**Background**

Children from about six years old want a toy figure that seems alive: it walks, obeys a remote control and reacts to them. We need a remote control humanoid toy robot for play on hard indoor floors. The infrared handset is supplied separately.

**Goals**

- Walk with a visible stride, glide and turn, with the body upright throughout.
- Glide at 0.15 m/s or more.
- Obey the handset from 6 m straight ahead, and answer a hand waved before the chest without being touched.
- Play sounds and light its eyes.
- Let a child pose head and arms. Each arm holds its pose with a 10 g accessory in the hand.
- Play for 1 hour per charge at an average draw of 2 W, and recharge within 3 hours.

**Constraints**

- Volume: 200,000 a year.
- Height: 300 mm at most with the arms down. Mass: 450 g at most.
- Supply: rechargeable, 3.7 V nominal. The battery may be reached only with a tool.
- Charging lead: 5 V, ending in a 2.5 x 0.7 mm barrel plug.
- Handset signal: infrared, 38 kHz carrier.
- Survives a drop of 850 mm onto a hard floor, and a child's push of 50 N down on the head.
- Toy safety to EN 71-1 and EN IEC 62115.
- The maker moulds plastic toys. Most of its moulds open straight; side cores are possible only on a few small ones. Assembly is by hand, with screwdrivers.

**Design reasoning**

**What the floor and the child ask for**

At the 450 g limit the robot weighs 4.4 N. The load cases are turning on the spot, a 50 N push on the head with one leg carrying it, and the 850 mm drop. My mass estimate is 360 g, so the drop brings 0.36 x 9.81 x 0.85 = 3.0 J.

**Walking without lifting a foot**

1. *Wheels in the feet, not powered hips.* A robot that really steps must carry itself on one leg: 4.4 N x 28.5 mm is about 125 mN m sideways at the hip, and several joints would need motors within 2 W. I put two wheels in each foot and drive one of them. Both feet together glide, one against the other turns, and one after the other strides.

2. *A parallel link in each thigh.* The thigh swings 13° each way, so the feet end 2 x 52 x sin 13° = 23 mm apart. With shin and thigh rigid, the sole would tilt too, and over the 40 mm wheelbase one wheel would lift 9 mm. So the knee turns, shin and foot are one moulding, and an acetal link 9 mm ahead of the thigh's axis keeps the sole parallel to the torso.

3. *A rocker between the thighs.* Without it both legs could swing the same way and carry the body off its feet. Its balls sit 21.3 mm out in slots of the thighs, so one leg goes forward as the other goes back. Its arms are thin acetal blades that bend if both legs are forced together.

4. *A spring against flop.* The pivots have 0.2 mm of play. Over 9 mm that is 1.3°, or nearly 3 mm at the crown. A tension spring in each thigh keeps all four pivots seated: 0.28 N/mm x 11 mm + 1.2 N = 4.3 N.

**Carrying the legs**

5. *Steel shafts in an acetal frame.* A 5 mm hip shaft and a 4 mm link shaft, both of bolt steel 23MnB4, are pressed into one frame. With the push and the robot's weight, 54 N, on one leg, whose wheels stand 15.8 mm outside the frame, the hip shaft sees 853 N mm / 12.3 mm³ = 69 MPa. Its ends take M2.5 screws, and 5 mm leaves 1.25 mm of steel round the thread. The frame's plates sit in slots of the front torso shell, and their tails reach 3 mm into the rear one, to keep a push from prying the slots open.

6. *Stops at both joints.* The link shaft meets the ends of a slot in the thigh, and the thigh's lower edge shuts on the shin, both at 13°.

**Fitting a drive into a shin**

7. *Motor upright, with a crown gear.* A 130-size motor is 38 mm long over shaft and tabs. Across the foot beside an 11 mm wheel it needs 49 mm, and the foot offers about 46 mm inside. So it stands in the shin. It leans forward 18°, because straight above the rear axle it would stick out of the calf.

8. *Ratio.* 24:10 at the crown and three stages of 26:10 give 42.2:1. At 160 rpm the 24 mm wheel runs at 0.20 m/s.

9. *Torque.* In a turn the front wheels slide sideways. Half the weight at a friction of 0.3 is 0.66 N, 40 mm ahead of the driven wheels. These stand 68 mm apart, so each must push 0.39 N, or 4.7 mN m. The drive is rated at 20 mN m, and 40 at the driver's 0.5 A limit. The front wheels are bare acetal so that they slide; the rear ones have TPE tyres to grip.

10. *Bearings.* The crown and compound gears run on 2 mm steel pins. The rear axle is held by the gear case on one side of the wheel and by a post of the leg shell on the other, so the wheel is not overhung.

11. *Soft start.* I estimate the centre of mass about 120 mm up and 15 mm ahead of the rear axles, so the robot tips back at 9.81 x 15/120 = 1.2 m/s². The controller must ramp speed over 0.2 s, which is 1 m/s².

**Joints a child sets by hand**

12. *Friction rings, no motors.* Neck, shoulder, elbow and thumb turn against squeezed O-rings. A level arm needs about 13 mN m for its own 27 g and 9 mN m for the accessory at 92 mm. I estimate 65 mN m of friction in the shoulder swing and 80 in lift and elbow. The swing has no stop, so it slips when forced. The neck stops at 30° each way, which protects the eye leads.

**Seeing a hand and a handset**

13. *Black tubes.* Two infrared emitters flank a 38 kHz receiver behind the chest. Inside a white shell, light would leak straight across, so a black baffle gives each its own cell and a tube out through the chest plate. The receiver then lies deep, and a 3.5 mm light guide on its window ends 1.4 mm in front of it.

**Power and leads**

14. *Cell.* 3.7 V x 0.6 Ah = 2.2 Wh, or 1.1 h at 2 W. It lies in a flat-walled tray between foam pads squeezed from 2 to 1.4 mm, with the main board as lid.

15. *Leads.* Two cores per motor run through knee, thigh and a notch in the hip frame. Each kind of lead has a plug of its own size. Speaker and charger leads have loops, so the rear shell can lie beside the open torso.

**Making, at 200,000 a year**

- Shells, soles, hands, palms, thumbs, neck, trim, buttons, rear wheels, light baffle, eye mask, speaker clamp and cell tray: ABS, injection-moulded. Shells are 1.6 mm thick and split on one seam, so each half leaves a straight-opening mould. Window edges where the mould halves slide shut on each other lean 3.2° or more.
- Gears, gear cases, links, rocker, hip frame, shoulder pegs, front wheels: acetal, moulded. Only hip frame, pegs and the ABS neck need side cores.
- Visor, sensor windows, eye diffuser: moulded polycarbonate.
- Tyres: moulded TPE. Cell pads: die-cut foam.
- Shafts and axles: steel, knurled where pressed. Springs: coiled wire.
- Three FR4 boards.
- Bought: motors, capacitors, gear pins, cell, speaker, socket, switches, O-rings, grommet and 49 screws.

**Assembly and service**

1. Load pins, gears and motor into each gear case, close it and press on the wheel.
2. Lay drive, front wheel, sole and link in the outer leg shell; screw on the inner one.
3. Press both shafts into the hip frame and screw the rocker under it.
4. Hang each leg with its thigh open, so that link, spring and motor plug stay in view; then close the thigh.
5. Build arms and head.
6. Fit buttons, sensors, tray, cell and main board in the front shell, speaker and socket in the rear one; lay in arms, legs and head; plug in; close with five screws from behind.

To change the cell, remove those five screws and the main board's four. The hip screws lie under cemented panels, so a thigh is not easily serviced.

**Check against the brief**

- Height: met, about 266 mm of the 300 mm allowed, with legs straight and arms down. Raised hands reach about 309 mm.
- Mass: 360 g estimated; to be confirmed by weighing.
- Speed: 0.20 m/s calculated; to be tested.
- Stride, glide, turn: to be tested. There is no encoder, so steps are timed and the feet can drift; how the controller brings them back, for instance from the 13° stops, must be worked out before release. The ramp of 1 m/s² lies close to the 1.2 m/s² at which the robot tips, so the centre of mass must be measured and the ramp lengthened to suit.
- Handset: estimated at 9 m straight ahead; to be tested. Beyond about 30° to the side it works only close by.
- Hand gesture: to be tested.
- Sound and eyes: a 0.5 W speaker and four red lamps are fitted; to be tested with the controller's program.
- Poses with 10 g: margin about three on estimated friction; to be tested.
- Play time: 1.1 h from a new cell, with little reserve for ageing; to be tested. Once a tenth of the capacity is gone, the hour is missed. This stays open: either cell and tray must grow, or the buyer must say whether the hour is meant for a new cell only.
- Charging: 0.6 Ah / 0.3 A = 2 h plus the final taper; to be tested.
- Battery behind screws: met.
- Supply voltage and charging plug: met by the choice of cell and socket.
- 38 kHz carrier: to be tested with the receiver chosen for the sensor board.
- Straight-opening moulds: met, with side cores for three small pieces.
- Assembly with screwdrivers: open. Shafts, gears and wheels are also pressed, trim is cemented and leads are soldered, so the maker must be asked whether it can do these by hand.
- 50 N push: 69 MPa in the hip shaft, while even annealed 23MnB4 yields only at about 300 MPa; the mouldings are to be tested.
- Drop and toy standards: to be tested. In the model, many ribs and bosses still have sharp roots, where I expect the first cracks, and a shell that cracks in a child's hands can leave sharp edges. Before any mould for these pieces is cut, the roots must get a radius of at least a quarter of the wall, 1.6 / 4 = 0.4 mm; the thicker roots may show as sink marks outside, to be checked on the first mouldings.

design.py (build123d, millimetres) builds the pieces and their assembly, and ends with product, the parts list, where each made piece names the folder of its shop programs. Part 1 of 3:

FILE: design.py
import math
from bisect import bisect
from functools import cache
from itertools import accumulate

from build123d import *


# Every half shell is built with its seam on z = 0, y up along the link, and z the way its mould opens.
# Limbs have x to the rear; torso and head have x to the robot's left. Side 1 is the left, -1 the right.

# Skeleton
LEG_X = 28.5
KNEE_HEIGHT = 90
THIGH_LENGTH = 52
HIP_HEIGHT = 141
HIP_Y = -3.5
LINK_AHEAD = 9  # the parallel link's pins, ahead of hip and knee
STRIDE_LIMIT = 13
SEAM_Y = 4  # the plane between the front and rear shells of torso and head
SHOULDER = (45.5, 205)
SHOULDER_TILT = 18
UPPER_ARM_LENGTH = 32
FOREARM_LENGTH = 38

STRIDE = 12
SWING = {1: -33, -1: -72}
LIFT = {1: 6, -1: -8}
ELBOW = {1: -93, -1: -67}

# Where the joints set by hand meet their stops; the shoulder swings all round, so that it slips before it breaks
LIFT_RANGE, THUMB_RANGE, NECK_RANGE = (-10.2, 91.5), (-15.2, 35.3), 30

# Mouldings and their screws
WALL = 1.6
DRAFT, SHUT_OFF = 1.5, 3.2  # walls, and the edges of windows where the mould's halves shut on each other
NOTCH_CROWN = 30  # the ends of the cores that form half bores, where the mould's halves shut on each other
COVE, THIN_COVE, ROOT_COVE = WALL / 2, 0.6, 0.4  # inside corners of the shells, of the thinner pieces, and at the roots of the gears' bosses
TRIM_GAP = 0.08  # cement under a trim
PEG_D, PEG_HOLE = 2.4, 2.5
SCREW_D, LONG_SCREW, SHORT_SCREW = 2.2, 8, 6.5
PILOT_D, PILOT_DEPTH, CLEAR_D, PIN_DRAFT = 1.8, 18, 2.5, 0.55
BOSS_D, WELL_D, WELL_BOSS_D = 4.6, 4.7, 7.2
SPIGOT = 1  # a boss enters its mate by this much and locates the halves
SEAT = SPIGOT + WALL
GUSSET = 1
BOARD_THICKNESS = 1.2

# Lower leg: shin and foot are one moulding, and the ankle discs are trim
# Rows: height, front, back, half width at the front, half width at the back, chamfer
SHIN = [(20, -9, 31, 15, 19, 5), (36, -11, 32, 16, 20, 5.5), (50, -13.5, 30, 15.5, 19, 5), (63, -14, 24, 15, 17, 4.5), (76, -18, 16, 15.5, 16, 4), (84.5, -21, 13.5, 16, 16.3, 4), (88.5, -19.5, 12, 14.5, 15, 3.5)]
COLLAR = [(18, -27, 12, 17, 21, 6), (29, -21, 10, 15, 19, 5), (36, -13, 5, 12, 15, 4)]
FOOT = [(3, -44.5, 39.5, 23.5), (6, -46, 40.5, 24.5), (13, -47, 40, 24.5), (21, -46, 38, 23), (27, -41.5, 36, 19), (31.5, -33, 34, 11)]  # height, toe, heel, half width
FOOT_SPLAY = 1.2  # the foot is that much wider outboard and narrower inboard
INSTEP, INSTEP_WIDTH = [(-22, 25), (-17.5, 36.5), (-9, 40), (0, 40), (0, 25)], 9.5
ANKLE, ANKLE_R, ANKLE_FACE = (10.5, 28.5), 13.3, 24.8
TONGUE, TONGUE_WIDTH = [(-15.2, 80), (-15.2, 95.8), (-5, 96.5), (5, 97), (9.5, 96.9), (17, 96), (18, 88), (16.5, 80), (8, 76)], 9.5
KNEE_COVE = 0.5  # at the tongue's root, behind the knee disc
LINK_SLOT, LEAD_SLOT = (-13.6, -2.6, 4.1), (6, 2.5)  # in the tongue's top: ends and half width for the link, rear end and half width for the motor leads
LINK_SIZE, LINK_WEB, LINK_FLANGE, LINK_EYES, LINK_NECK = 5.6, 1.8, 1.7, (7.4, 8.6), 5.4  # an H section; its upper and lower eye; the boss in the lower one
STAY_EAR, STAY_EAR_R, STAY_EAR_HOLE = (-5.7, 9.4), 2, 1.6  # for the stay spring, from the knee axis
CALF_PANEL = [(39.5, 0), (40, 10.5), (44, 13), (52, 12.6), (63, 11.2), (76.6, 10.6), (77, 0)]
HEEL_BLOCK, HEEL_BLOCK_WIDTH = [(26, 22), (38.3, 22), (36.2, 33), (33.6, 35), (26, 35)], 12.5
FOOT_BAND = [(-30.5, 34), (-26, 28), (-24, 25), (-14, 24), (-10, 22), (-1, 17), (29, 17), (36, 24), (43, 24), (43, 11), (33, 10), (30, 8), (-5, 8), (-9, 15), (-15, 19), (-26, 19), (-30, 23), (-36.5, 32)]
LEG_SCREWS = [(-38.5, 16, 2), (-8.5, 47.5, 0), (29.5, 25, 0), (-LINK_AHEAD, KNEE_HEIGHT, -LINK_SIZE / 2 - 0.2)]  # place, and where the bosses meet
SOLE_HEIGHT = FOOT[0][0]
SOLE_ENDS, SOLE_HALF_WIDTH, SOLE_FLANGE = (-35, 34), 15, 1.5
SOLE_RIBS = [-30, -4, 11, 29]

# Foot drive, along y from the axle to the motor
WHEEL_D, WHEEL_WIDTH, RIM_D, TYRE_BORE, TREADS = 24, 11, 19.6, 19, 36
WHEEL_PLACES, WHEEL_OUT, WHEEL_WEB = (-20, 20), 5.5, 1.6
DRIVE_TILT, DRIVE_IN = 18, 3
MODULE, SHIFT, BACKLASH, PRESSURE_ANGLE = 0.5, 0.35, 0.1, 20
PINION_TEETH, SPUR_TEETH, CROWN_TEETH = 10, 26, 24
CENTRES = MODULE * (PINION_TEETH + SPUR_TEETH) / 2
SPUR_RATIO, CROWN_RATIO = SPUR_TEETH / PINION_TEETH, CROWN_TEETH / PINION_TEETH
SPUR_WIDTH, COMPOUND_LENGTH, AXLE_GEAR_WIDTH = 2, 4.9, 2.4
AXLE_D, AXLE_LENGTH, RUNNING_BORE, PRESSED_BORE, PIN_LENGTH = 2, 27, 2.15, 1.98, 10
AXLE_START, REAR_KNURLS, FRONT_KNURLS = -8.9, [(2.6, 7.4), (13, 17)], [(10, 17)]
GEAR_SPANS = [(-6.6, -1.2), (-6.6, -1.7), (-4, 0.9), (-1.4, 4.6)]  # axle gear, second gear, first gear, crown gear
GEAR_PHASES = [180 / SPUR_TEETH * sum((-1 / SPUR_RATIO) ** k for k in range(stages)) for stages in (3, 2, 1)]
PIN_STARTS = [-8.9, -6.5, -3.3]
CROWN_RING, CROWN_TIP, CROWN_ROOT, CROWN_PLAY = (5.7, 6.7), 2.15, 3.3, 0.05
PINION_START, PINION_LENGTH, MOTOR_FACE = 32.2, 6, 42
MOTOR_D, MOTOR_FLATS, MOTOR_LENGTH, MOTOR_NOSE, MOTOR_TABS = 20.1, 15.1, 25, 6.15, 7  # FA-130 can
MOTOR_EDGE, MOTOR_RIBS = 0.5, [46, 62]
CASE_WALL, CASE_DEPTH, CASE_NOSE, GEAR_BOSS = 1.3, 9, 8.6, 3.9
CASE_SIDE = [(CASE_NOSE, 9), (10.6, 22), (10.6, 36), (11.7, 41), (11.7, MOTOR_FACE + MOTOR_LENGTH + 1.6)]
CASE_SCREWS, CASE_PINS, CASE_EAR = [(-13.2, 35.5), (13.2, 35.5)], [(-13.4, 26), (13.4, 26)], 2

# Thigh, from the hip axis
THIGH = [(-56, -21, 6, 15.3, 4), (-44, -22, 6.5, 15.5, 4), (-32, -21.5, 9, 14.6, 4), (-16, -19.3, 12, 12, 3.6), (0, -16, 13, 9.4, 2.8), (5, -14.4, 11.5, 8.5, 2.6), (8, -10.5, 8, 7.6, 2.4)]  # height, front, back, half width, chamfer
THIGH_INNER = [15.5, 16, 16, 15, 13, 12, 11.5]
THIGH_FLAT, PANEL_SEAT, PANEL_LEAN = 10, 8.6, 9.5
KNEE_DISC_D, KNEE_DISC_FACE = 19, 18.5
THIGH_SCREW, KNEE_SCREW = [(1.5, -24, 0)], [(0, -THIGH_LENGTH, 0)]  # the first lies under the panel
THIGH_WINDOW = [(-14.4, -9), (-9.8, -9), (-9.8, -17), (-12, -17), (-14.4, -13.5)]
KNEE_TAB, KNEE_TAB_WIDTH = [(5.6, -43.3), (8.3, -42.3), (8.9, -39.5), (6.4, -39.5)], 2.7
PANEL = [(-10.7, 3), (-5, 6.5), (6.5, 5.5), (10, -1), (5.5, -34), (1.5, -40.5), (-6, -42), (-13, -37), (-16.5, -27), (-15.8, -21), (-15, -20), (-13.9, -11), (-14.4, -9.5)]
PANEL_THICKNESS, PANEL_PEGS = 2.6, [(-6, -12), (-9, -29)]
HIP_SHAFT, LINK_SHAFT, PIVOT_PLAY, SHAFT_GRIP = 5, 4, 0.2, 0.05
HIP_END_AT, LINK_END_AT, HIP_BOSSES, HIP_WALL = 6, 4.5, (9.8, 8.4), 2.8  # where the shafts end, outboard of the leg's seam; the outer and inner bearing
HIP_THREAD, HIP_PITCH, HIP_TAPPED, HIP_DRILLED, HIP_SCREW = 2.5, 0.45, 6, 7.5, 5
STAY_FINGER, FINGER_ROOT, FINGER_TIP = (-5.7, -3.1), 3, 2.4  # for the stay spring, from the hip axis
STAY_WIRE, STAY_D, STAY_COILS, STAY_FREE, STAY_IN = 0.45, 3.5, 52, 29, LINK_SLOT[2] + WALL / 2  # 0.28 N/mm, with the free length inside the hooks; it lies STAY_IN inboard of the leg's seam
STAY_TENSION = 1.2  # N, wound into its closed coils
LEAD_WINDOW, LEAD_NOTCH = [(4.9, -2.6), (10.2, -2.6), (10.2, 4.4), (4.9, 4.4)], 4.9  # in the thigh and in the hip frame; both pass a motor's plug
ROCKER_DROP, ROCKER_ARM, ROCKER_BALL, ROCKER_HUB = 10.5, 21.3, 4.2, 4
ROCKER_BLADE = (2.6, 1.4, 3.4)  # thickness at root and tip, and height
PELVIS_HALF, FRAME_HEIGHT, FRAME_FRONT, FRAME_BAR, FRAME_INSIDE = 18.2, 4.3, 12.4, 4.4, 14.4
FRAME_TAIL, TAIL_LEAD, TAIL_PLAY = 3, 0.6, (0.05, 0.3)  # the hip frame's plates reach that far into the rear shell, behind the thighs; their lead-in; the play under and over them

# Torso. Rows: height, half width, depth in front, half width of the front, depth behind
TRUNK = [(154, 24, 20, 15, 14), (160, 25, 21, 16, 15), (166, 29, 23.5, 20, 17), (174, 31.5, 26, 24, 19), (188, 34.5, 28, 27, 21), (200, 31.3, 26.5, 24.5, 21.5), (208, 28.5, 24.5, 22, 21.5), (213.5, 26, 21, 19.5, 21)]
BELT = [(151.5, 27.5, 22.3, 17, 17), (158, 26.5, 22, 16.5, 16.5)]
PELVIS = [(123.5, 14, 13, 8), (128, PELVIS_HALF, 18, 10.5), (135, PELVIS_HALF, 21.2, 11.3), (156, PELVIS_HALF, 21.4, 12)]  # height, half width, front, rear
GUARD = [(0, 129), (8, 129), (11.5, 134), (17, 149), (12.5, 159), (0, 159)]
REAR_BOX, REAR_BOX_FACE = [(0, 143), (9, 143), (16, 153), (16, 157.5), (0, 157.5)], 17.6
GUARD_FACE, GUARD_LEAN = (143, 23.4), 7
GUARD_PANEL = [(0, 134), (5, 134), (7.5, 136.5), (7.5, 143), (12, 148.5), (9, 152.5), (6.5, 153), (5, 155.5), (0, 155.5)]
GUARD_PEGS = [(0, 138.5), (5.5, 148.5), (-5.5, 148.5)]
BELLY = [(0, 156), (5.5, 156), (5.5, 160.5), (12, 160.5), (15, 167.5), (10, 176.8), (6, 177.8), (3.5, 179.6), (0, 180.2)]
CHEST_PLATE = [(0, 181.2), (4, 180.6), (6.5, 178.8), (10.8, 177.8), (16.3, 168.3), (28.3, 173.2), (31, 190), (24, 212.5), (19, 212.5), (13, 208), (0, 208)]
CHEST_THICKNESS, CHEST_PEGS = 1.4, [(-10, 205.5), (10, 205.5), (-22.5, 180.5), (22.5, 180.5)]
CHEVRON = [(12.5, 200), (17.5, 189.5), (14.5, 178.5), (27.8, 190), (21.5, 209)]
RIB_FACET = [(17.5, 178), (18.3, 171.5), (25.8, 174.5), (27.8, 186.5)]
CHEST_BORDER = [(0, 181.5), (4.1, 180.9), (6.6, 179.1), (11, 178.1), (16, 169.5), (16.8, 170.2), (11.8, 179.2), (7.1, 180.3), (4.6, 182.1), (0, 182.7)]
BACK_BEAD = [(23, 210), (26.6, 201), (28.9, 189), (27.3, 177), (28.4, 177), (30.1, 189), (27.8, 201.3), (24.1, 210.4)]
PELVIS_STUB, STUB_LEVELS = (23.3, 138.5, 143.5), (7.6, 10.4)  # its reach and its heights; its two faces behind the seam
WAIST_TRIM, WAIST_PEGS = [(15.5, 164.5), (17.5, 160.2), (36, 159.8), (36, 173.5), (28, 171.8), (17.3, 167.2)], [(20.6, 164.8)]
BACK_TRIM, BACK_TRIM_PEGS = [(0, 205.5), (8, 205.5), (11, 203), (15, 203), (15, 207), (10.5, 211), (0, 211)], [(-6, 208.3), (6, 208.3)]
PORT_HEIGHT, PORT_PITCH, PORT_SIZES, PORT_TOPS, PORT_BEZEL = 188.5, 10.3, (7, 8.6), (29.4, 30.4), 11
BAFFLE_TOP, TUBE_WALL, TUBE_LIP, WINDOW_RIM, WINDOW_FLANGE = 23, 0.9, 1.2, 0.4, 0.8
RECEIVER_HEIGHT, GUIDE_D, GUIDE_DRAFT, GUIDE_GAP = 4, 3.5, 0.6, 1.4  # the receiver on its board; its light guide, and the room between the two
MODE_BUTTON, MODE_OUTLINE, MODE_LEVELS = (0, 199.5), [(-3, -3.3), (3, -3.3), (3.6, 3.3), (-3.6, 3.3)], (24, 29.2)
POWER_BUTTON, POWER_R, POWER_LEVELS = (0, 169.5), 4.8, (21.2, 27.8)
BUTTON_TRAVEL, SWITCH_BODY, SWITCH_HEIGHT = 0.3, 3.5, 5
BUTTON_PLAY, BUTTON_FLANGE = 0.4, 1  # the cap floats, so that no stack of tolerances holds its switch down
TORSO_SCREWS = [(-18.3, 207.5, 6), (18.3, 207.5, 6), (-18.3, 191, 8), (18.3, 191, 8), (0, 150.5, 6)]
SENSOR_BOARD, SENSOR_FACE = (30, 164.5, 208), 15.6  # width, bottom, top
SENSOR_SCREWS = [(x, y) for x in (-10.5, 10.5) for y in (177.5, 199.5)]
BAFFLE_PEGS = [(-6, PORT_HEIGHT + 5), (6, PORT_HEIGHT - 5)]
CELL_SIZE, CELL_HEIGHT, CELL_PLAY = (37.5, 25, 7), 171.5, (0.6, 0.4)  # a 702535 pack with its protection board, and the room at each end and each edge
PAD_SIZE, PAD_CORNER, PAD_THICKNESS, PAD_FITTED = (34, 22), 2, 2, 1.4
TRAY_SEAT, TRAY_WALL, TRAY_RIBS, TRAY_NOTCH = 12.4, 1.2, 16.9, (178.4, 182.8)
CELL_FRONT = TRAY_SEAT - TRAY_WALL - PAD_FITTED
MAIN_BOARD, MAIN_FACE = [(0, 159.5), (21, 159.5), (26, 168.5), (26, 186), (14, 186), (14, 195.6), (22.3, 195.6), (22.3, 203), (0, 203)], CELL_FRONT - CELL_SIZE[2] - PAD_FITTED
MAIN_SCREWS = [(-23.3, 174), (23.3, 174), (-18.3, 199.3), (18.3, 199.3)]
PLUGS = {"cell": (19.5, 182), "charger": (10.4, 199.3), "left": (15, 163.6), "right": (7, 163.6), "speaker": (0.6, 181), "eyes": (2, 199.3), "sensors": (-7.5, 199.3)}
PLUG_WAYS = {"left": 2, "right": 2, "speaker": 3, "eyes": 4, "charger": 5, "sensors": 7}  # JST SH: each kind of lead has a size of its own, and its spare ways stay empty
PLUG_HEIGHT, CELL_PLUG_HEIGHT, RIBBON_HEIGHT, RIBBON_PITCH, EYE_PADS = 4.25, 6.6, 205.6, 2.7, (1.8, 236.2)
RESET_HOLE = (0, 172.8)
SPEAKER, SPEAKER_D, SPEAKER_SEAT, SPEAKER_BACK = (0, 191), 28, 16.3, 11.3
SPEAKER_LOOP, CHARGER_LOOP = [(2, 188), (-12, 185.4), (-25, 183.6), (-24, 169), (-9, 166), (-8, 178)], [(13.2, 195.5), (13.2, 176), (24, 175), (23, 168), (11, 168.5), (11, 191)]
SPEAKER_TAGS, TAG_HEIGHT = [(6.9, -8.3), (8.9, -6.1)], 3.6
SOCKET = (21.5, 199.3)
CLAMP_SCREWS, CLAMP_WIDTH, CLAMP_THICKNESS = [(-13.8, 180.7), (12.2, 203.1), (25.8, 194.2)], 6.4, 2
SHOULDER_PAD, SHOULDER_FACE, BEARING_LENGTH = 25, -12.2, 2.9
PEG_JOURNAL, PEG_KEY, PEG_FLANGE = 9, 4, 6.5
NECK_TOP, NECK_JOURNAL, NECK_KEY, NECK_FLANGE, NECK_LUG = 214.8, 12, 8, 8, 10.5
NECK_STOP, NECK_GRIP = (7.4, 9, 5.2), 2.05
SHOULDER_BORE, NECK_BORE = (3.4, -0.6), (4.6, 6)  # size, and where it ends
CORD, RING_AT, SQUEEZE = 1.5, -1.8, 0.24  # the friction rings' cord, their place on the journals, and the share that they are squeezed by
RING_ROOM, JOURNAL_PLAY = CORD * (1 - SQUEEZE), 0.2

# Head. Rows: height, half width, depth in front, fullness of the face, depth behind
HEAD = [(215, 13.5, 23.5, 0.45, 12), (218.5, 16, 25.7, 0.48, 15), (228, 19, 25.8, 0.66, 21), (238, 20.4, 25.6, 0.78, 23), (247, 20.6, 25, 0.78, 22), (253, 18.6, 22, 0.72, 18.7), (257.8, 14, 16.6, 0.66, 13.7), (260.5, 9, 10.6, 0.6, 8.6), (261.6, 5, 6, 0.6, 5)]
VISOR = [(0, 228.6), (4.5, 229), (9, 230.6), (13.3, 234), (15, 248.5), (7, 247.3), (0, 243.2)]
VISOR_INSETS, VISOR_RIM = (0.4, 1.7, 2.8), (1.4, 0.6)  # the rim's width and height
BROW, BROW_FACE, GEM_PEG = [(0, 243.2), (7.6, 247.6), (6.5, 251.3), (0, 251.3)], 26, (0, 248.2)
GEM = [(0, 245), (5.6, 248.3), (4.8, 250.3), (0, 250.3)]
CHIN = [(0, 215.5), (5, 215.5), (9, 222.5), (6, 225.3), (0, 225.8)]
EAR_HEIGHT, EAR_D, EAR_SEAT, EAR_TILT = 237, 19, 20.4, 5
CREST_CENTRE, CREST_R, CREST_TILT, CREST_FOOT = (236.4, 2.6), 28.4, 22, 11
CREST = [(0, 24.2), (5.6, 24.2), (8.3, 17), (9, 6), (8, -12), (7, -21.5), (3.5, -24.2), (0, -24.2)]
HEAD_SCREWS = [(-9.5, 222.5, 0), (9.5, 222.5, 0)]  # behind the collar
EYE_SCREWS, EYE_FACE, MASK_INSETS = [(0, 224.5), (0, 252)], 12.4, (VISOR_INSETS[2] + 0.03, 3.9)
DIFFUSER_INSETS = (MASK_INSETS[1] + TRIM_GAP, 5.1)
EYE_TRAY = [(0, 228.2), (5, 228.5), (9, 230.2), (13, 233.6), (13.8, 247.5), (0, 247.5)]
EYE_COLUMNS, EYE_ROWS = [4, 6.3, 8.6, 10.9], [237.5, 240.2]
EYE_BOARD = [(0, 221), (4, 221), (4, 227), (13.4, 232), (14, 247.6), (4, 249.5), (4, 255), (0, 255)]

# Arm. The armour's rows run outward along the shoulder axis, with x downward
ARMOUR = [(-12, -15, 14, 12.5, 12.5, 5), (-4, -15.5, 12, 14, 14, 5.5), (6, -13.5, 8, 13.5, 13.5, 4.5), (11, -11.5, 5.5, 12, 12, 4), (13.3, -9.5, 3.5, 9.5, 9.5, 3)]
ARMOUR_RIDGE = [(-12, -9), (-15.6, -7), (-17.2, 2), (-12.5, 9.5), (-9, 6)]
ARMOUR_PLATE = [(-9, -9.5), (7, -9.5), (2.8, 7), (-7.8, 8)]
ARM_SLOT, ARM_HEAD_WIDTH = [(20, -10.2), (20, 20), (-7.5, 20), (-7.5, -8.4), (9, -8.4)], 5.2
ARM_HEAD = [(-19, 6.8, 6.5), (-12, 7, 6.5), (-6, 10, 7), (0, 11, 8), (5, 8.6, 6.4), (7.6, 5, 3.6)]  # height, outer and inner half width
BICEP = [(-33, -12, 10.5, 10.5, 10.5, 3), (-19, -12.8, 10.5, 11, 11, 3), (-16.2, -10.5, 8.5, 9.3, 9.3, 2.6)]
ELBOW_BEVELS, ELBOW_DISC_D, ELBOW_DISC_FACE, ELBOW_TONGUE = (43, 52), 15, 12.8, 5.5
UPPER_ARM_SCREW, PIVOT_SCREW = [(0, -20.4, 0)], [(0, 0, 0)]
FOREARM = [(-38, -8, 8, 7.5, 7.5, 2.5), (-30, -10, 10.5, 9.8, 9.8, 3), (-20, -12, 12.5, 12.3, 12.3, 3.5), (-10, -12.3, 13, 12.3, 12.3, 3.5), (1, -11, 11, 11, 11, 3)]
FOREARM_PLATE = [(-5, -27), (3, -29), (7, -21), (7, -12), (2, -10.5), (-2, -15), (-6.5, -19)]
FOREARM_BAR = [(-2, -23.5), (5.2, -22), (6, -17.5), (0.5, -18.5)]
WRIST_STEM, WRIST_WEB, WRIST_PIN = (11, 4.5), -2, 9  # a channel: its width and half depth, the face of its web, and its screw
HAND_FLOOR = -13
HAND = [(-33, -11.8, 11.8, 19, 19, 2.5), (-29, -12.4, 12.4, 22.5, 22.5, 3), (-22, -12.8, 12.8, 25.3, 25.3, 3.2), (-13, -13.3, 13.3, 27, 27, 4), (-5, -12.6, 12.6, 24.8, 24.8, 4), (-0.2, -11, 11, 20.5, 20.5, 3.5)]
HAND_RIM = [(16, -4.5), (-5.5, -4.5), (-9, -1), (-14, 3), (-21, 3), (-26, -1.5), (-28, -7.5), (-36, -7.5)]
PALM_FACE = [(16, -6.5), (-6.4, -6.5), (-10.4, -2.5), (-14.7, 1), (-20.2, 1), (-24.2, -2.6), (-26.6, -11.8), (-36, -11.8)]
FINGER_LINES, KNUCKLES, PALM_SCREW = [-6, 0, 6], [-8.4, -2.9, 2.9, 8.4], (4, -17.5)
KNUCKLE_HUB, THUMB_MOUND = (-22.2, 3.4, 3.2), (-8.2, 2, 5.6)  # on the hand's sides: centre and radius
THUMB_X, THUMB_WIDTH, THUMB_PIVOT, TRUNNION = -5.2, 5.6, (-6.5, 0.6), 3
THUMB_CORD, THUMB_PLAY = 1, 0.1
THUMB_STEP = THUMB_WIDTH / 2 + THUMB_PLAY - THUMB_CORD * 0.75
THUMB = [(2.4, 1.6), (0, 2.9), (-2.6, 1.3), (-5, -6), (-7.6, -8.4), (-13.5, -5.6), (-16.2, -7), (-15.6, -9.6), (-6.8, -14), (-0.6, -8.8), (2.8, -1)]


def slope(degrees):
    return math.tan(math.radians(degrees))


def both(half):
    """A whole outline from its right half."""
    return [(x, y) for x, y in half if x] + [p for p in half[-1:] if not p[0] and p[1] != half[-2][1]] + [(-x, y) for x, y in half[::-1] if x] + [p for p in half[:1] if not p[0] and p[1] != half[1][1]]


def oblong(x0, x1, y0, y1):
    return [(x0, y0), (x1, y0), (x1, y1), (x0, y1)]


def polygon(at, r, sides, start=0):
    return [(at[0] + r * math.cos(a), at[1] + r * math.sin(a)) for a in (math.radians(start + 360 * k / sides) for k in range(sides))]


def shifted(outline, at, side=1):
    return [(at[0] + side * x, at[1] + y) for x, y in outline]


def stroke(a, b, wide):
    """The outline of a straight band from a to b."""
    a, b = Vector(a), Vector(b)
    n = (b - a).normalized().cross(Vector(0, 0, wide / 2))
    return [(p.X, p.Y) for p in (a + n, b + n, b - n, a - n)]


def rounded(points, blend, closed=True):
    """A wire through the points, each corner eased over blend to either side."""
    edges, eased = [], []
    for k, p in enumerate(points):
        ease = blend if closed or 0 < k < len(points) - 1 else 0
        eased.append([p + (q - p) * min(ease / (q - p).length, 0.42) for q in (points[k - 1], points[(k + 1) % len(points)])])
    for k, (a, b) in enumerate(eased):
        if (a - b).length > 1e-6:
            edges.append(Edge.make_bezier(a, points[k], b))
        edges.append(Edge.make_line(b, eased[(k + 1) % len(points)][0]))
    return Wire(edges)


def outward(points, k):
    """How corner k of an anticlockwise outline moves when its sides move out by 1."""
    a, b = (points[k] - points[k - 1]).normalized(), (points[(k + 1) % len(points)] - points[k]).normalized()
    return Vector(a.Y + b.Y, -a.X - b.X) / (1 + a.dot(b))


def prism(outline, z0, z1, draft=DRAFT, inset=0, blend=0):
    """An outline at z0, drawn to z1 and narrowing on the way by draft."""
    points = [Vector(p) for p in outline]
    if sum(p.cross(q).Z for p, q in zip(points, points[1:] + points[:1])) < 0:
        points.reverse()
    levels = (z0, inset), (z1, inset + abs(z1 - z0) * slope(draft))
    return Solid.make_loft([rounded([p - outward(points, k) * shrink + Vector(0, 0, z) for k, p in enumerate(points)], blend) for z, shrink in levels], ruled=True)


def post(at, d, z0, z1, draft=0):
    """A round post or hole, d across at z0, widening by draft toward z1."""
    seat, high = Plane((at[0], at[1], z0), x_dir=(0.6, 0.8, 0), z_dir=(0, 0, z1 - z0)), abs(z1 - z0)
    return Solid.make_cone(d / 2, d / 2 + high * slope(draft), high, seat) if draft else Solid.make_cylinder(d / 2, high, seat)


def turned(profile, origin=(0, 0, 0), axis=(0, 0, 1)):
    """A solid of revolution from (radius, distance along the axis) points."""
    seat = Plane(origin, x_dir=(0.6, 0.8, 0) if abs(axis[2]) == 1 else (0, 0, -1), z_dir=axis)
    return Solid.revolve(Face(Wire.make_polygon([seat.from_local_coords((r, 0, z)) for r, z in profile])), 360, Axis(origin, axis))


def rod(d, start, end, origin=(0, 0, 0), axis=(0, 1, 0), crown=3):
    """A round bar that lies in the parting plane; its ends are crowned for draft."""
    rise = d / 2 * slope(crown)
    return turned([(0, start - rise), (d / 2, start), (d / 2, end), (0, end + rise)], origin, axis)


def across(profile, x0, x1):
    """A (y, z) profile drawn across from x0 to x1."""
    return Solid.extrude(Face(Wire.make_polygon([(x0, y, z) for y, z in profile])), (x1 - x0, 0, 0))


def below(z):
    return Solid.make_box(700, 700, 100, Plane((-350, -350, z - 100)))


def rib(outline, z0, draft=0.6):
    """A rib that ends at z0 and thickens toward the wall."""
    return prism(outline, z0, z0 + 34, -draft)


def gusset(a, b, z0):
    """A thin rib from a to b that stays a post."""
    return rib(stroke(a, b, GUSSET), z0, 0.55)


def limb_section(front, back, high_front, high_back, chamfer, lean=5):
    rear, fore = (high_back - chamfer) * slope(lean), (high_front - chamfer) * slope(lean)
    return [(back, 0), (back - rear, high_back - chamfer), (back - rear - chamfer, high_back), (front + fore + chamfer, high_front), (front + fore, high_front - chamfer), (front, 0)]


def box_section(wide, high):
    return limb_section(-wide, wide, high, high, 1.6, DRAFT)


def foot_section(toe, heel, wide):
    return [(heel, 0), (heel - 1.2, wide * 0.74), (heel - 7, wide), (toe + 34, wide - 0.8), (toe + 14, wide - 0.3), (toe + 2.5, wide * 0.56), (toe, 0)]


def trunk_section(wide, deep, flat):
    half = [(wide, 0), (wide - deep * 0.045, deep * 0.6), (flat, deep * 0.89), (flat * 0.36, deep)]
    return half + [(-x, z) for x, z in half[::-1]]


def head_section(wide, deep, full):
    half = [(wide, 0), (wide * 0.985, deep * 0.2), (wide * (0.62 + 0.43 * full), deep * 0.62), (wide * full * 0.72, deep * 0.98)]
    return half + [(0, deep * 1.01)] + [(-x, z) for x, z in half[::-1]]


def between(rows, y):
    """The row at y, on curves that pass through the given rows and never overshoot them."""
    k = min(max(bisect([r[0] for r in rows], y) - 1, 0), len(rows) - 2)
    rate = lambda j, i: (rows[j + 1][i] - rows[j][i]) / (rows[j + 1][0] - rows[j][0])
    step = rows[k + 1][0] - rows[k][0]
    t, row = (y - rows[k][0]) / step, []
    for i in range(1, len(rows[0])):
        pairs = [(rate(max(j - 1, 0), i), rate(min(j, len(rows) - 2), i)) for j in (k, k + 1)]
        p, q = [2 * a * b / (a + b) * step if a * b > 0 else 0 for a, b in pairs]
        row.append((1 - t) ** 2 * ((1 + 2 * t) * rows[k][i] + t * p) + t * t * ((3 - 2 * t) * rows[k + 1][i] + (t - 1) * q))
    return row


def body(rows, section, inset=0, blend=1.2, count=9, ends=(DRAFT, DRAFT)):
    """Half of a link, lofted along y through rows (y, sizes of the section). With an inset it is the room inside, and reaches past the seam; a negative one lies outside the skin."""
    first, last = rows[0][0], rows[-1][0]
    corners = lambda y: [Vector(p) for p in section(*between(rows, min(max(y, first), last)))]
    fine = [first + inset + (last - first - 2 * inset) * k / 60 for k in range(61)]
    shapes = [corners(y) for y in fine]
    run = [0, *accumulate(math.hypot(fine[1] - fine[0], max((p - q).length for p, q in zip(a, b))) for a, b in zip(shapes, shapes[1:]))]
    wires = []
    for k in range(count):
        i = min(bisect(run, run[-1] * k / (count - 1)) - 1, 59)
        y = fine[i] + (fine[1] - fine[0]) * (run[-1] * k / (count - 1) - run[i]) / (run[i + 1] - run[i])
        points = corners(y)
        if inset:
            ways = [Vector(1, 0), *(outward(points, j) for j in range(1, len(points) - 1)), Vector(-1, 0)]
            near = [(corners(y + inset * math.sin(a / 4)), inset * math.cos(a / 4)) for a in range(-6, 7)]
            reach = [(max if inset > 0 else min)((p - other[j]).dot(way) / way.dot(way) + r for other, r in near) for j, (p, way) in enumerate(zip(points, ways))]
            points = [p - way * r for p, way, r in zip(points, ways, reach)]
        if inset > 0:
            for j, i in ((0, 1), (-1, -2)):
                points[j] += Vector(abs(points[j].X - points[i].X) / max(points[i].Y, 3) * (1 if j == 0 else -1), -1)
        tilt = slope(ends[0]) - (slope(ends[0]) + slope(ends[1])) * (y - fine[0]) / (fine[-1] - fine[0])
        points = [Vector(p.X, y + p.Y * tilt, p.Y) for p in points]
        if blend:
            wires.append(rounded(points, max(blend - 0.4 * inset, 0.5), closed=False))
        else:
            spans = len(points) - 3
            wires.append(Wire([Edge.make_bspline(points, [0] * 3 + list(range(spans + 1)) + [spans] * 3, 3), Edge.make_line(points[-1], points[0])]))
    return Solid.make_loft(wires)


def floor(inset):
    """Where a form starts: on the seam, or past it for a room."""
    return -1 if inset > 0 else 0


def top_edges(form):
    return form.faces().sort_by(Axis.Z)[-1].edges()


def end_edges(form, *ends):
    """The edges round a body's lower (0) and upper (-1) end, without those on the seam."""
    caps = form.faces().filter_by(GeomType.PLANE).filter_by(lambda face: abs(face.normal_at().Y) > 0.9).sort_by(Axis.Y)
    return [edge for end in ends for edge in caps[end].edges() if edge.center().Z > 0]


def coved(form, inset, *ends, r=COVE):
    """Where a form is a shell's room, the edges round its ends, or else round its top, are rounded: they are the shell's inside corners."""
    return form.fillet(r, end_edges(form, *ends) if ends else top_edges(form)) if inset == WALL else form


def relief(raised, outline, z0, draft=3, blend=0, high=20):
    """The part of a raised skin that lies within an outline."""
    return raised & prism(outline, z0, z0 + high, draft, blend=blend)


def height(form, at):
    return max(p.Z for p, _ in form.solid().find_intersection_points(Axis((at[0], at[1], -50), (0, 0, 1))))


def within(middle, features):
    """Bosses and ribs, ended in the middle of the wall that they stand on."""
    limit = middle + below(0)
    return [feature & limit for feature in features]


def past_seam(features):
    """The ends of the bosses that reach into the other half."""
    return [feature & below(0) for feature in features if feature.bounding_box().min.Z < -0.1]


def rooted(feature, room):
    """A boss or ring with a radius at its root, on a patch of the wall round a room."""
    box, reach = feature.bounding_box(), THIN_COVE + 0.3
    patch = prism(oblong(box.min.X - reach, box.max.X + reach, box.min.Y - reach, box.max.Y + reach), 0, box.max.Z + 1, 0) - room
    whole = (patch + feature).solid()
    return whole.fillet(THIN_COVE, new_edges(patch, feature, combined=whole))


def bosses(screws):
    return [post(s, BOSS_D, s[2] - SPIGOT, 40, 0.6) for s in screws]


def pilots(screws, room):
    """They core each boss down to the wall, as far as a pin can reach."""
    return [post(s, PILOT_D, s[2] - SPIGOT, min(height(room, s) - 0.3, s[2] - SPIGOT + PILOT_DEPTH), -PIN_DRAFT) for s in screws]


def well_bosses(screws):
    return [post(s, WELL_BOSS_D, -s[2], 40, 0.7) for s in screws]


def wells(screws):
    """The spigot's socket, the screw's hole and the well for its head."""
    profile = [(0, -0.1), (BOSS_D / 2 + 0.3, -0.1), (BOSS_D / 2 + 0.12, 0.3), (BOSS_D / 2 + 0.1, SPIGOT), (CLEAR_D / 2, SPIGOT), (CLEAR_D / 2, SEAT), (WELL_D / 2, SEAT), (WELL_D / 2 + 45 * slope(0.7), SEAT + 45), (0, SEAT + 45)]
    return [turned(profile, (x, y, -meet)) for x, y, meet in screws]


def ending(places, z):
    """Screws whose bosses end at z."""
    return [(x, y, z + SPIGOT) for x, y in places]


def peg_holes(places, z0=5):
    return [post(p, PEG_HOLE, z0, 45) for p in places]


def pegs(places, skin):
    return [post(p, PEG_D, height(skin, p) - 2.2, height(skin, p) + 0.8) for p in places]


def flipped(piece):
    with BuildPart() as other:
        add(piece)
        mirror(about=Plane.XY, mode=Mode.REPLACE)
    return other.part


def swapped(piece):
    with BuildPart() as other:
        add(piece)
        mirror(about=Plane.YZ, mode=Mode.REPLACE)
    return other.part


# Lower leg

def drive_point(at):
    """Where a point of the gear case lies in the lower leg."""
    p = Vector(at).rotate(Axis.Z, DRIVE_TILT)
    return p.X + WHEEL_PLACES[1], p.Y + WHEEL_D / 2


def foot(inset, out):
    return body([(y, toe, heel, wide + out * FOOT_SPLAY) for y, toe, heel, wide in FOOT], foot_section, inset, blend=7, ends=(0.8, 7))


def foot_band(out):
    return foot(-0.5, out) & prism(FOOT_BAND, 0, 30, 1, blend=1.5)


@cache
def calf_panel():
    return body(SHIN, limb_section, -0.6, count=11) & across(CALF_PANEL, 9, 40)


def knee_recess(inset):
    """The shin steps in to its tongue, round the thigh's knee disc."""
    recess = post((0, KNEE_HEIGHT), KNEE_DISC_D + 0.8 + 2 * inset, TONGUE_WIDTH - inset, 30, DRAFT)
    return recess.fillet(KNEE_COVE + inset, recess.faces().sort_by(Axis.Z)[0].edges())


@cache
def leg_form(inset, out):
    """The outer (out = 1) or inner (-1) half of shin and foot."""
    face = ANKLE_FACE + out * FOOT_SPLAY - inset
    with BuildPart() as form:
        add(coved(body(SHIN, limb_section, inset, count=11), inset, -1))
        add(knee_recess(inset), mode=Mode.SUBTRACT)
        add(coved(foot(inset, out), inset, 0))
        add(body(COLLAR, limb_section, inset, count=4, ends=(DRAFT, 12)))
        add(coved(prism(INSTEP, floor(inset), INSTEP_WIDTH - inset, 4, inset, 2), inset))
        add(coved(prism(HEEL_BLOCK, floor(inset), HEEL_BLOCK_WIDTH - inset, 5, inset, 1), inset))
        add(coved(prism(TONGUE, floor(inset), TONGUE_WIDTH - inset, DRAFT, inset + floor(inset) * slope(DRAFT), 1.5), inset))
        r, dish = ANKLE_R - inset, 6.5 + inset
        add(turned([(0, 12), (r + 0.5, 12), (r, face - 3.5 + inset / 2), (r - 2.5 + inset / 2, face), (dish + 0.8 - inset / 3, face), (dish, face - 2.4), (0, face - 2.4)], (*ANKLE, 0)))
    return form.part


def leg_notches():
    """The opening for the sole, and the slots in the knee tongue."""
    (front, middle, wide), (rear, narrow), top = LINK_SLOT, LEAD_SLOT, KNEE_HEIGHT + STAY_EAR[1] + STAY_EAR_R + 1
    slots = [prism(oblong(front, middle, KNEE_HEIGHT + 2, top), -1, wide, SHUT_OFF), prism(oblong(middle - 1, rear, KNEE_HEIGHT + 2, top - 1), -1, narrow, SHUT_OFF)]
    return [prism(oblong(*SOLE_ENDS, 0, SOLE_HEIGHT + 3.4), -1, SOLE_HALF_WIDTH + 0.1, SHUT_OFF, -1.05), *slots]


def leg_fittings(out):
    """Gusseted posts for the gear case, the axles and the link, and the ribs that hold the sole down. The outer half bears both axles, the inner one the front axle"""
    seat = -out * DRIVE_IN + CASE_EAR + 0.05
    hub = out * WHEEL_OUT + WHEEL_WIDTH / 2 + 0.3
    axles, room = [(x, WHEEL_D / 2) for x in WHEEL_PLACES[:1 + (out > 0)]], leg_form(WALL, out)
    solid = [rib(oblong(x - 0.6, x + 0.6, SOLE_HEIGHT + 3.7, SOLE_HEIGHT + 6.5), 13.5) for x in SOLE_RIBS]
    solid.append(gusset((-LINK_AHEAD, KNEE_HEIGHT - 6), (-LINK_AHEAD, KNEE_HEIGHT + 7), LINK_SLOT[2] + 0.2))
    holes = []
    for x, y in CASE_PINS:
        at = drive_point((x, y))
        solid += [post(at, 5, seat, 40, 0.6), gusset(at, drive_point((x, y - 10)), seat + 1)]
        holes.append(post(at, 2.7, seat, min(height(room, q) for q in polygon(at, 1.4, 6)) - 0.3, -PIN_DRAFT))
    for at, reach in zip(axles, (20, 12)):
        solid += [post(at, 4.8, hub, 40, 0.8), gusset(at, (at[0], at[1] + reach), hub + 0.6)]
        holes += [post(at, RUNNING_BORE + 0.1, hub, height(room, at) - 0.3, -PIN_DRAFT), post(at, RUNNING_BORE + 0.8, hub, hub + 0.5, -45)]
    return solid, holes


def stay_ear():
    """It stands on the tongue, and takes the stay spring's lower hook"""
    (x, y), low = shifted([STAY_EAR], (0, KNEE_HEIGHT))[0], LINK_SLOT[2]
    with BuildPart() as ear:
        with BuildSketch(Plane.XY.offset(low)):
            with Locations((x, y)):
                Circle(STAY_EAR_R)
                Rectangle(2 * STAY_EAR_R, 3.8, align=(Align.CENTER, Align.MAX))
                Circle(STAY_EAR_HOLE / 2, mode=Mode.SUBTRACT)
        extrude(amount=WALL)
    return ear.part


@cache
def make_left_outer_leg_shell():
    solid, holes = leg_fittings(1)
    face, pin = ANKLE_FACE + FOOT_SPLAY, LEG_SCREWS[-1]
    solid += bosses(LEG_SCREWS) + [post(pin, LINK_NECK, pin[2] + 0.05, 20, PIN_DRAFT), post(pin, 7, -pin[2], 20, 0.6)]
    with BuildPart() as shell:
        add([leg_form(0, 1), foot_band(1), calf_panel()])
        add(turned([(0, face - 3), (4.6, face - 3), (4, face - 0.7), (2.4, face - 0.7), (2.1, face - 1.4), (0, face - 1.4)], (*ANKLE, 0)))
        for angle in (90, 180, 270):
            add(prism(oblong(11, ANKLE_R - 0.3, -2.2, 2.2), face - 4, face - 1, 3).moved(Pos(*ANKLE) * Rot(0, 0, angle)))
        add(leg_form(WALL, 1).fuse(*leg_notches()) - solid, mode=Mode.SUBTRACT)
        add(past_seam(solid))
        add(holes + pilots(LEG_SCREWS, leg_form(WALL, 1)), mode=Mode.SUBTRACT)
        add(post((0, KNEE_HEIGHT), WELL_BOSS_D + 0.45, 5, 12), mode=Mode.SUBTRACT)
    return shell.part


@cache
def make_right_inner_leg_shell():
    solid, holes = leg_fittings(-1)
    solid += well_bosses(LEG_SCREWS)
    with BuildPart() as shell:
        add([leg_form(0, -1), foot_band(-1), calf_panel()])
        add(leg_form(WALL, -1).fuse(*leg_notches()) - solid, mode=Mode.SUBTRACT)
        add([*past_seam(solid), stay_ear()])
        add(holes + wells(LEG_SCREWS), mode=Mode.SUBTRACT)
        add(post((0, KNEE_HEIGHT), WELL_BOSS_D + 0.45, 5, 12), mode=Mode.SUBTRACT)
    return shell.part


def make_right_outer_leg_shell():
    return flipped(make_left_outer_leg_shell())


def make_left_inner_leg_shell():
    return flipped(make_right_inner_leg_shell())


@cache
def make_left_sole():
    """A plate with y inboard; its flange lies on the foot's rim"""
    (toe, heel), wide, point = SOLE_ENDS, SOLE_HALF_WIDTH, SOLE_HALF_WIDTH * slope(SHUT_OFF)
    plate = [(toe, -wide), (heel, -wide), (heel + point, 0), (heel, wide), (toe, wide), (toe - point, 0)]
    with BuildPart() as sole:
        add(prism(plate, 2, 0.1, 2))
        add(prism(plate, 2, 3.5, 2, -SOLE_FLANGE, 4))
        add(prism(plate, 1.7, 4, -3, 1.8, 3), mode=Mode.SUBTRACT)
        with BuildSketch(Plane.XY.offset(-1)):
            with Locations(*[(x, -WHEEL_OUT) for x in WHEEL_PLACES]):
                RectangleRounded(21.8, WHEEL_WIDTH + 1.6, 1)
            with Locations((WHEEL_PLACES[1] - 0.8, 5.5)):
                RectangleRounded(16, 14, 1)
        extrude(amount=3, mode=Mode.SUBTRACT)
    return sole.part


def make_right_sole():
    with BuildPart() as sole:
        add(make_left_sole())
        mirror(about=Plane.XZ, mode=Mode.REPLACE)
    return sole.part


# Foot drive

def involute(angle):
    return math.tan(angle) - angle


def half_tooth(teeth, shift, r):
    """Half the angle that a tooth fills at radius r."""
    pitch, alpha = MODULE * teeth / 2, math.radians(PRESSURE_ANGLE)
    thick = MODULE * (math.pi / 2 + 2 * shift * math.tan(alpha)) - BACKLASH / 2
    return thick / 2 / pitch + involute(alpha) - involute(math.acos(min(pitch * math.cos(alpha) / r, 1)))


def gear_face(teeth, long):
    """Involute teeth, one of them on +y; pinions are shifted out and wheels in. Long teeth reach deeper into the crown."""
    shift, addendum = (SHIFT, 1 if long else 0.8) if teeth == PINION_TEETH else (-SHIFT, 0.95)
    pitch = MODULE * teeth / 2
    root, tip = pitch + MODULE * (shift - 1.25), pitch + MODULE * (shift + addendum)
    base = pitch * math.cos(math.radians(PRESSURE_ANGLE))
    spot = lambda k, way, r: Vector(0, r).rotate(Axis.Z, 360 * k / teeth + way * math.degrees(half_tooth(teeth, shift, r)))
    edges = []
    for k in range(teeth):
        for way in (-1, 1):
            edges.append(Edge.make_line(spot(k, way, root), spot(k, way, base)))
            edges.append(Edge.make_three_point_arc(*[spot(k, way, r) for r in (base, (base + tip) / 2, tip)]))
        edges += [Edge.make_line(spot(k, -1, tip), spot(k, 1, tip)), Edge.make_line(spot(k, 1, root), spot(k + 1, -1, root))]
    return Face(Wire(edges))


def spur(teeth, z0, z1, long=False):
    return Solid.extrude(gear_face(teeth, long).moved(Pos(0, 0, z0)), (0, 0, z1 - z0))


def bore(d, z0, z1, lead=0.25):
    """A through bore with a lead-in at each mouth."""
    return turned([(0, z0), (d / 2 + lead, z0), (d / 2, z0 + lead), (d / 2, z1 - lead), (d / 2 + lead, z1), (0, z1)])


def make_motor_pinion():
    with BuildPart() as gear:
        add(spur(PINION_TEETH, 0, PINION_LENGTH, long=True))
        add(bore(PRESSED_BORE, 0, PINION_LENGTH, 0.2), mode=Mode.SUBTRACT)
    return gear.part


def crown_tooth():
    """One face tooth, on +y: thin and upright inside, thick and sloping outside, as the pinion rolls it."""
    ends = []
    for r in CROWN_RING:
        rolling = r / CROWN_RATIO
        lean = math.tan(math.acos(MODULE * PINION_TEETH / 2 * math.cos(math.radians(PRESSURE_ANGLE)) / rolling))
        half = math.pi * r / CROWN_TEETH - rolling * half_tooth(PINION_TEETH, SHIFT, rolling) - BACKLASH * 0.6
        root, tip = half + (CROWN_ROOT - rolling) * lean, half + (CROWN_TIP - rolling) * lean
        ends.append(Wire.make_polygon([(-root, r, CROWN_ROOT), (-tip, r, CROWN_TIP), (tip, r, CROWN_TIP), (root, r, CROWN_ROOT)]))
    return Solid.make_loft(ends, ruled=True)


def make_crown_gear():
    low, high = GEAR_SPANS[3]
    with BuildPart() as gear:
        add(turned([(0, CROWN_ROOT), (CROWN_RING[1] + 0.12, CROWN_ROOT), (CROWN_RING[1] + 0.08, high), (0, high)]))
        with PolarLocations(0, CROWN_TEETH):
            add(crown_tooth())
        add(spur(PINION_TEETH, low, CROWN_ROOT))
        add(bore(RUNNING_BORE, low, high, 0.15), mode=Mode.SUBTRACT)
    return gear.part


def make_compound_gear():
    with BuildPart() as gear:
        add(spur(SPUR_TEETH, -SPUR_WIDTH, 0))
        add(spur(PINION_TEETH, -COMPOUND_LENGTH, -SPUR_WIDTH))
        add(bore(RUNNING_BORE, -COMPOUND_LENGTH, 0, 0.15), mode=Mode.SUBTRACT)
    return gear.part


def make_axle_gear():
    low, high = GEAR_SPANS[0]
    with BuildPart() as gear:
        add(spur(SPUR_TEETH, low, low + AXLE_GEAR_WIDTH))
        add(post((0, 0), 4.1, high, low + AXLE_GEAR_WIDTH, 1))
        add(bore(PRESSED_BORE, low, high), mode=Mode.SUBTRACT)
    return gear.part


def make_rear_axle():
    """Knurled to 2.1 where wheel and gear are pressed on, and plain in its bearings; the knurls are drawn plain"""
    with BuildPart() as axle:
        Cylinder(AXLE_D / 2, AXLE_LENGTH, align=(Align.CENTER, Align.CENTER, Align.MIN))
        chamfer(axle.edges().filter_by(GeomType.CIRCLE), 0.25)
    return axle.part


def make_front_axle():
    """The same wire, knurled only under its wheel."""
    return make_rear_axle()


def webbed_wheel(d):
    r, half, web = d / 2, WHEEL_WIDTH / 2, WHEEL_WEB / 2
    side = [(2.3, half), (2.45, web), (r - 1.55, web), (r - 1.45, half - 0.2), (r - 0.4, half - 0.2), (r - 0.06, half - 0.7)]
    with BuildPart() as wheel:
        add(turned([(0, half), *side, (r, 0), *[(x, -z) for x, z in side[::-1]], (0, -half)]))
        fillet([edge for edge in wheel.edges().filter_by(GeomType.CIRCLE) if abs(abs(edge.arc_center.Z) - web) < 0.01], COVE)
        add(bore(PRESSED_BORE, -half, half), mode=Mode.SUBTRACT)
    return wheel.part


def make_rear_wheel():
    return webbed_wheel(RIM_D)

def make_front_wheel():
    """It has no tyre, so that it slides sideways when the robot turns"""
    return webbed_wheel(WHEEL_D)


def make_tyre():
    r, half = WHEEL_D / 2, WHEEL_WIDTH / 2 - 0.3
    with BuildPart() as tyre:
        add(turned([(TYRE_BORE / 2, -half), (r - 0.7, -half), (r, 0.7 - half), (r, half - 0.7), (r - 0.7, half), (TYRE_BORE / 2, half)]))
        with BuildSketch():
            with PolarLocations(r + 0.15, TREADS, start_angle=180 / TREADS):
                Circle(0.5)
        extrude(amount=half, both=True, mode=Mode.SUBTRACT)
    return tyre.part


def wheel_scoop(inset):
    """The cover steps down for the wheel, with an even wall round both bends."""
    r, low, high = WHEEL_D / 2 + 0.8 + inset, 2.6 - inset, CASE_DEPTH - inset + 0.02
    recess = turned([(0, low), (r, low), (r + (high - low) * slope(DRAFT), high), (r + 3, high), (r + 3, 12), (0, 12)])
    for z, radius in ((low, THIN_COVE + inset), (high, THIN_COVE + CASE_WALL - inset)):
        recess = recess.fillet(radius, recess.edges().filter_by(GeomType.CIRCLE).filter_by_position(Axis.Z, z - 0.01, z + 0.01).sort_by(SortBy.RADIUS)[:1])
    return recess


@cache
def case_form(inset, cover):
    """Half of the gear case. Its room is two rounded pockets, with the motor's bulkhead between them."""
    nose = [(CASE_NOSE * math.sin(a) / math.cos(math.pi / 16), -CASE_NOSE * math.cos(a) / math.cos(math.pi / 16)) for a in (math.pi * (k + 0.5) / 8 for k in range(4))]
    half = nose + CASE_SIDE
    with BuildPart() as form:
        add(prism(half + [(-x, y) for x, y in half[::-1]], floor(inset), CASE_DEPTH - inset, 1, inset + floor(inset) * slope(1)))
        for side in (1, -1):
            corner = [(side * (x - inset * 1.41), z) for x, z in ((16, 1), (6, 11), (16, 11))]
            add(Solid.extrude(Face(Wire.make_polygon([(x, -12, z) for x, z in corner])), (0, 90, 0)), mode=Mode.SUBTRACT)
        if inset == CASE_WALL:
            add(prism(oblong(-12, 12, MOTOR_FACE - 1.6, MOTOR_FACE - 0.15), -1, CASE_DEPTH, -0.6, slope(0.6)), mode=Mode.SUBTRACT)
            add([pocket.fillet(THIN_COVE, [edge for edge in pocket.edges() if edge.center().Z > 0]) for pocket in form.solids()], mode=Mode.REPLACE)
        if cover:
            add(wheel_scoop(inset), mode=Mode.SUBTRACT)
    return form.part


def case_notches():
    """The seat of the motor's nose, and the opening for its end cap and tabs."""
    end = MOTOR_FACE + MOTOR_LENGTH
    return [rod(MOTOR_NOSE + 0.05, MOTOR_FACE - 2, MOTOR_FACE + 0.5), prism(oblong(-8.6, 8.6, end - 1, end + 4), -1, 5.2, 3)]


def case_half(cover):
    """The shell, with the motor's bulkhead, two ribs that clamp its can, and a bearing boss up to each gear; in the cover, a pad backs the crown behind its mesh."""
    ends = [high + play if cover else 0.15 - low for (low, high), play in zip(GEAR_SPANS, (0.15, 0.15, 0.15, CROWN_PLAY))]
    floors = [start + PIN_LENGTH + 0.1 if cover else 0.1 - start for start in PIN_STARTS]
    with BuildPart() as case:
        add(case_form(0, cover))
        for x, y in CASE_PINS:
            add(prism(stroke((x * 0.7, y), (x * 1.2, y), 5), 0, CASE_EAR, 2, blend=1.5))
            add(turned([(0, 1), (1.3, 1), (1.28, CASE_EAR + 2.4), (0.95, CASE_EAR + 2.8), (0, CASE_EAR + 2.8)], (x, y, 0)))
        for x, y in CASE_SCREWS:
            add(prism(stroke((x * 0.7, y), (x * 1.27, y), WELL_BOSS_D), 0, SEAT if cover else CASE_EAR, 2, blend=2.5))
            if not cover:
                add([post((x, y), BOSS_D + 0.1, 0, 6.4, -0.6), prism(stroke((x * 0.7, y), (x, y), 4), 0, 6, 1)])
        if not cover:
            add(post((0, CENTRES), 4.6, CASE_DEPTH - 0.5, CASE_DEPTH + 1.2, -10))
        add(case_form(CASE_WALL, cover), mode=Mode.SUBTRACT)
        fittings = [post((0, k * CENTRES), GEAR_BOSS, z, 20, 0.6) for k, z in enumerate(ends)]
        fittings += [rib(oblong(-5, 5, y, y + 1), MOTOR_FLATS / 2) for y in MOTOR_RIBS]
        if cover:
            fittings.append(post((0, 3 * CENTRES + CROWN_RING[0]), 1.6, ends[3], 20, 0.6))
        add(within(case_form(CASE_WALL / 2, cover), [f & prism(oblong(-10.9, 10.9, -20, 80), -9, 30, 0) for f in fittings]))
        fillet([edge for edge in case.edges().filter_by(GeomType.CIRCLE) if abs(edge.arc_center.X) < 0.01 and 0.01 < 2 * edge.radius - GEAR_BOSS < 0.3], ROOT_COVE)
        add(case_notches(), mode=Mode.SUBTRACT)
        add([post((0, k * CENTRES), AXLE_D + 0.06, ends[k], z) for k, z in enumerate(floors, 1)] + [post((0, 0), RUNNING_BORE, ends[0], 12)], mode=Mode.SUBTRACT)
    return case.part


def make_gear_case_cover():
    with BuildPart() as cover:
        add(case_half(True))
        add([hole for p in CASE_SCREWS for hole in (post(p, BOSS_D + 0.15, 0, SPIGOT), post(p, CLEAR_D, 0, SEAT))], mode=Mode.SUBTRACT)
    return cover.part


def make_gear_case():
    with BuildPart() as case:
        add(case_half(False))
        add([post(p, BOSS_D, 0, -SPIGOT, -3) for p in CASE_SCREWS])
        add([post(p, PILOT_D, -SPIGOT, 7, -PIN_DRAFT) for p in CASE_SCREWS], mode=Mode.SUBTRACT)
    return flipped(case.part)


def make_motor():
    """A 130-size can, its face on z = 0, with two solder tabs."""
    with BuildPart() as motor:
        add(post((0, 0), MOTOR_D, 0, -MOTOR_LENGTH))
        Box(30, MOTOR_FLATS, 80, mode=Mode.INTERSECT)
        fillet(motor.edges().filter_by(Plane.XY), MOTOR_EDGE)
        add([post((0, 0), MOTOR_NOSE, 0, 1.6), post((0, 0), 10, -MOTOR_LENGTH, -MOTOR_LENGTH - 2)])
        with Locations(*[(x, 0, -MOTOR_LENGTH - 1.75) for x in (-MOTOR_TABS, MOTOR_TABS)]):
            Box(0.4, 2, 3.5)
        add(post((0, 0), AXLE_D + 0.06, 2, -MOTOR_LENGTH), mode=Mode.SUBTRACT)
    return motor.part


def make_motor_shaft():
    with BuildPart() as shaft:
        add(post((0, 0), AXLE_D, 9.5, 0.05 - MOTOR_LENGTH))
        chamfer(shaft.edges().filter_by(GeomType.CIRCLE), 0.2)
    return shaft.part


def make_capacitor():
    """A ceramic disc whose leads span the motor's tabs."""
    with BuildPart() as capacitor:
        add(rod(4, -1, 1, (0, 0, 0), crown=20).moved(Pos(0, 0, -1.7)))
        add(rod(0.5, 0.2 - MOTOR_TABS, MOTOR_TABS - 0.2, axis=(1, 0, 0), crown=0))
    return capacitor.part


def make_gear_pin():
    """ISO 2338, 2 x 10."""
    with BuildPart() as pin:
        add(post((0, 0), AXLE_D, 0, PIN_LENGTH))
        chamfer(pin.edges().filter_by(GeomType.CIRCLE), 0.2)
    return pin.part


# Thigh, link and hips

def panel_seat():
    return Pos(0, 0, PANEL_SEAT) * Rot(-PANEL_LEAN, 0, 0)


@cache
def thigh_form(inset, out):
    rows = [(y, front, back, *[wide if out > 0 else inner] * 2, edge) for (y, front, back, wide, edge), inner in zip(THIGH, THIGH_INNER)]
    drop = -THIGH_LENGTH - (KNEE_HEIGHT - SHIN[-1][0]) / math.cos(math.radians(STRIDE_LIMIT))
    r, face = KNEE_DISC_D / 2 - inset, KNEE_DISC_FACE - inset
    with BuildPart() as form:
        add(body(rows, limb_section, inset, count=11))
        # The lower edge shuts on the shin at the end of a stride
        add(prism([(x, drop - x * slope(STRIDE_LIMIT)) for x in (-40, 9)] + [(30, 30), (-40, 30)], -2, 30, DRAFT, inset - 2 * slope(DRAFT)), mode=Mode.INTERSECT)
        if out > 0:
            add(prism(oblong(-40, 40, -70, 20), -inset, 10, 0).moved(panel_seat()), mode=Mode.SUBTRACT)
        else:
            add(across([(20, THIGH_FLAT - inset), (-20 - inset / 2, THIGH_FLAT - inset), (-30 - inset / 2, 20 - inset), (20, 20)], -40, 40), mode=Mode.SUBTRACT)
        add(turned([(0, floor(inset)), (r + 0.3, floor(inset)), (r, face - 1.6 + inset / 2), (r - 1.6 + inset / 2, face), (0, face)], (0, -THIGH_LENGTH, 0)))
    return form.part


def thigh_notches():
    """Room for the shin's tongue through the whole stride."""
    return [prism(shifted([(-17.2, -14), (14, -14), (14, 8.4), (-13, 8.4), (-17.2, 6)], (0, -THIGH_LENGTH)), -1, TONGUE_WIDTH + 0.25, SHUT_OFF, -0.32)]


def knee_pad():
    """It stiffens the disc round the pivot boss"""
    return post((0, -THIGH_LENGTH), 12, KNEE_DISC_FACE - WALL - 1, KNEE_DISC_FACE, 30)


def knee_ring():
    return turned([(3.4, 0), (3.7, -0.3), (5.2, -0.3), (5.5, 0), (5.5, 1), (3.4, 1)], (0, -THIGH_LENGTH, KNEE_DISC_FACE))


def knee_tab():
    return prism(KNEE_TAB, 0, KNEE_TAB_WIDTH, 3)


def link_rib():
    """One in each half keeps the link's upper eye on its shaft"""
    return rib(oblong(-18, -LINK_AHEAD - LINK_SHAFT / 2 - 0.5, -0.6, 0.6), LINK_SIZE / 2 + 0.2)


def swept_slot(at, d):
    """The slot in which a pin of the hip frame, d across, swings through a stride; its ends meet the pin."""
    r, middle = math.hypot(*at), math.degrees(math.atan2(at[1], at[0]))
    sweep = STRIDE_LIMIT - math.degrees(PIVOT_PLAY / r)
    return SlotArc(Edge.make_circle(r, start_angle=middle - sweep, end_angle=middle + sweep), d + 2 * PIVOT_PLAY)


@cache
def make_left_outer_thigh_shell():
    r, top = (HIP_SHAFT + PIVOT_PLAY) / 2, HIP_END_AT - 0.2
    with BuildPart() as shell:
        add([thigh_form(0, 1), knee_tab()])
        add([thigh_form(WALL, 1), knee_ring(), *thigh_notches()], mode=Mode.SUBTRACT)
        sleeves = [post((0, -THIGH_LENGTH), WELL_BOSS_D, 0.1, 20, 0.7), post((0, 0), HIP_BOSSES[0], 0.1, 20, 0.7)]
        add(within(thigh_form(WALL / 2, 1), well_bosses(THIGH_SCREW) + bosses(KNEE_SCREW) + sleeves + [knee_pad(), link_rib(), gusset((0, 8), THIGH_SCREW[0][:2], 2.5)]))
        add(wells(THIGH_SCREW) + pilots(KNEE_SCREW, thigh_form(WALL, 1)) + peg_holes(PANEL_PEGS), mode=Mode.SUBTRACT)
        add(turned([(0, 0), (r + 0.6, 0), (r + 0.04, 0.6), (r, top - 1.3), (r, top), (3.7, top), (3.85, 12), (0, 12)]), mode=Mode.SUBTRACT)
    return shell.part
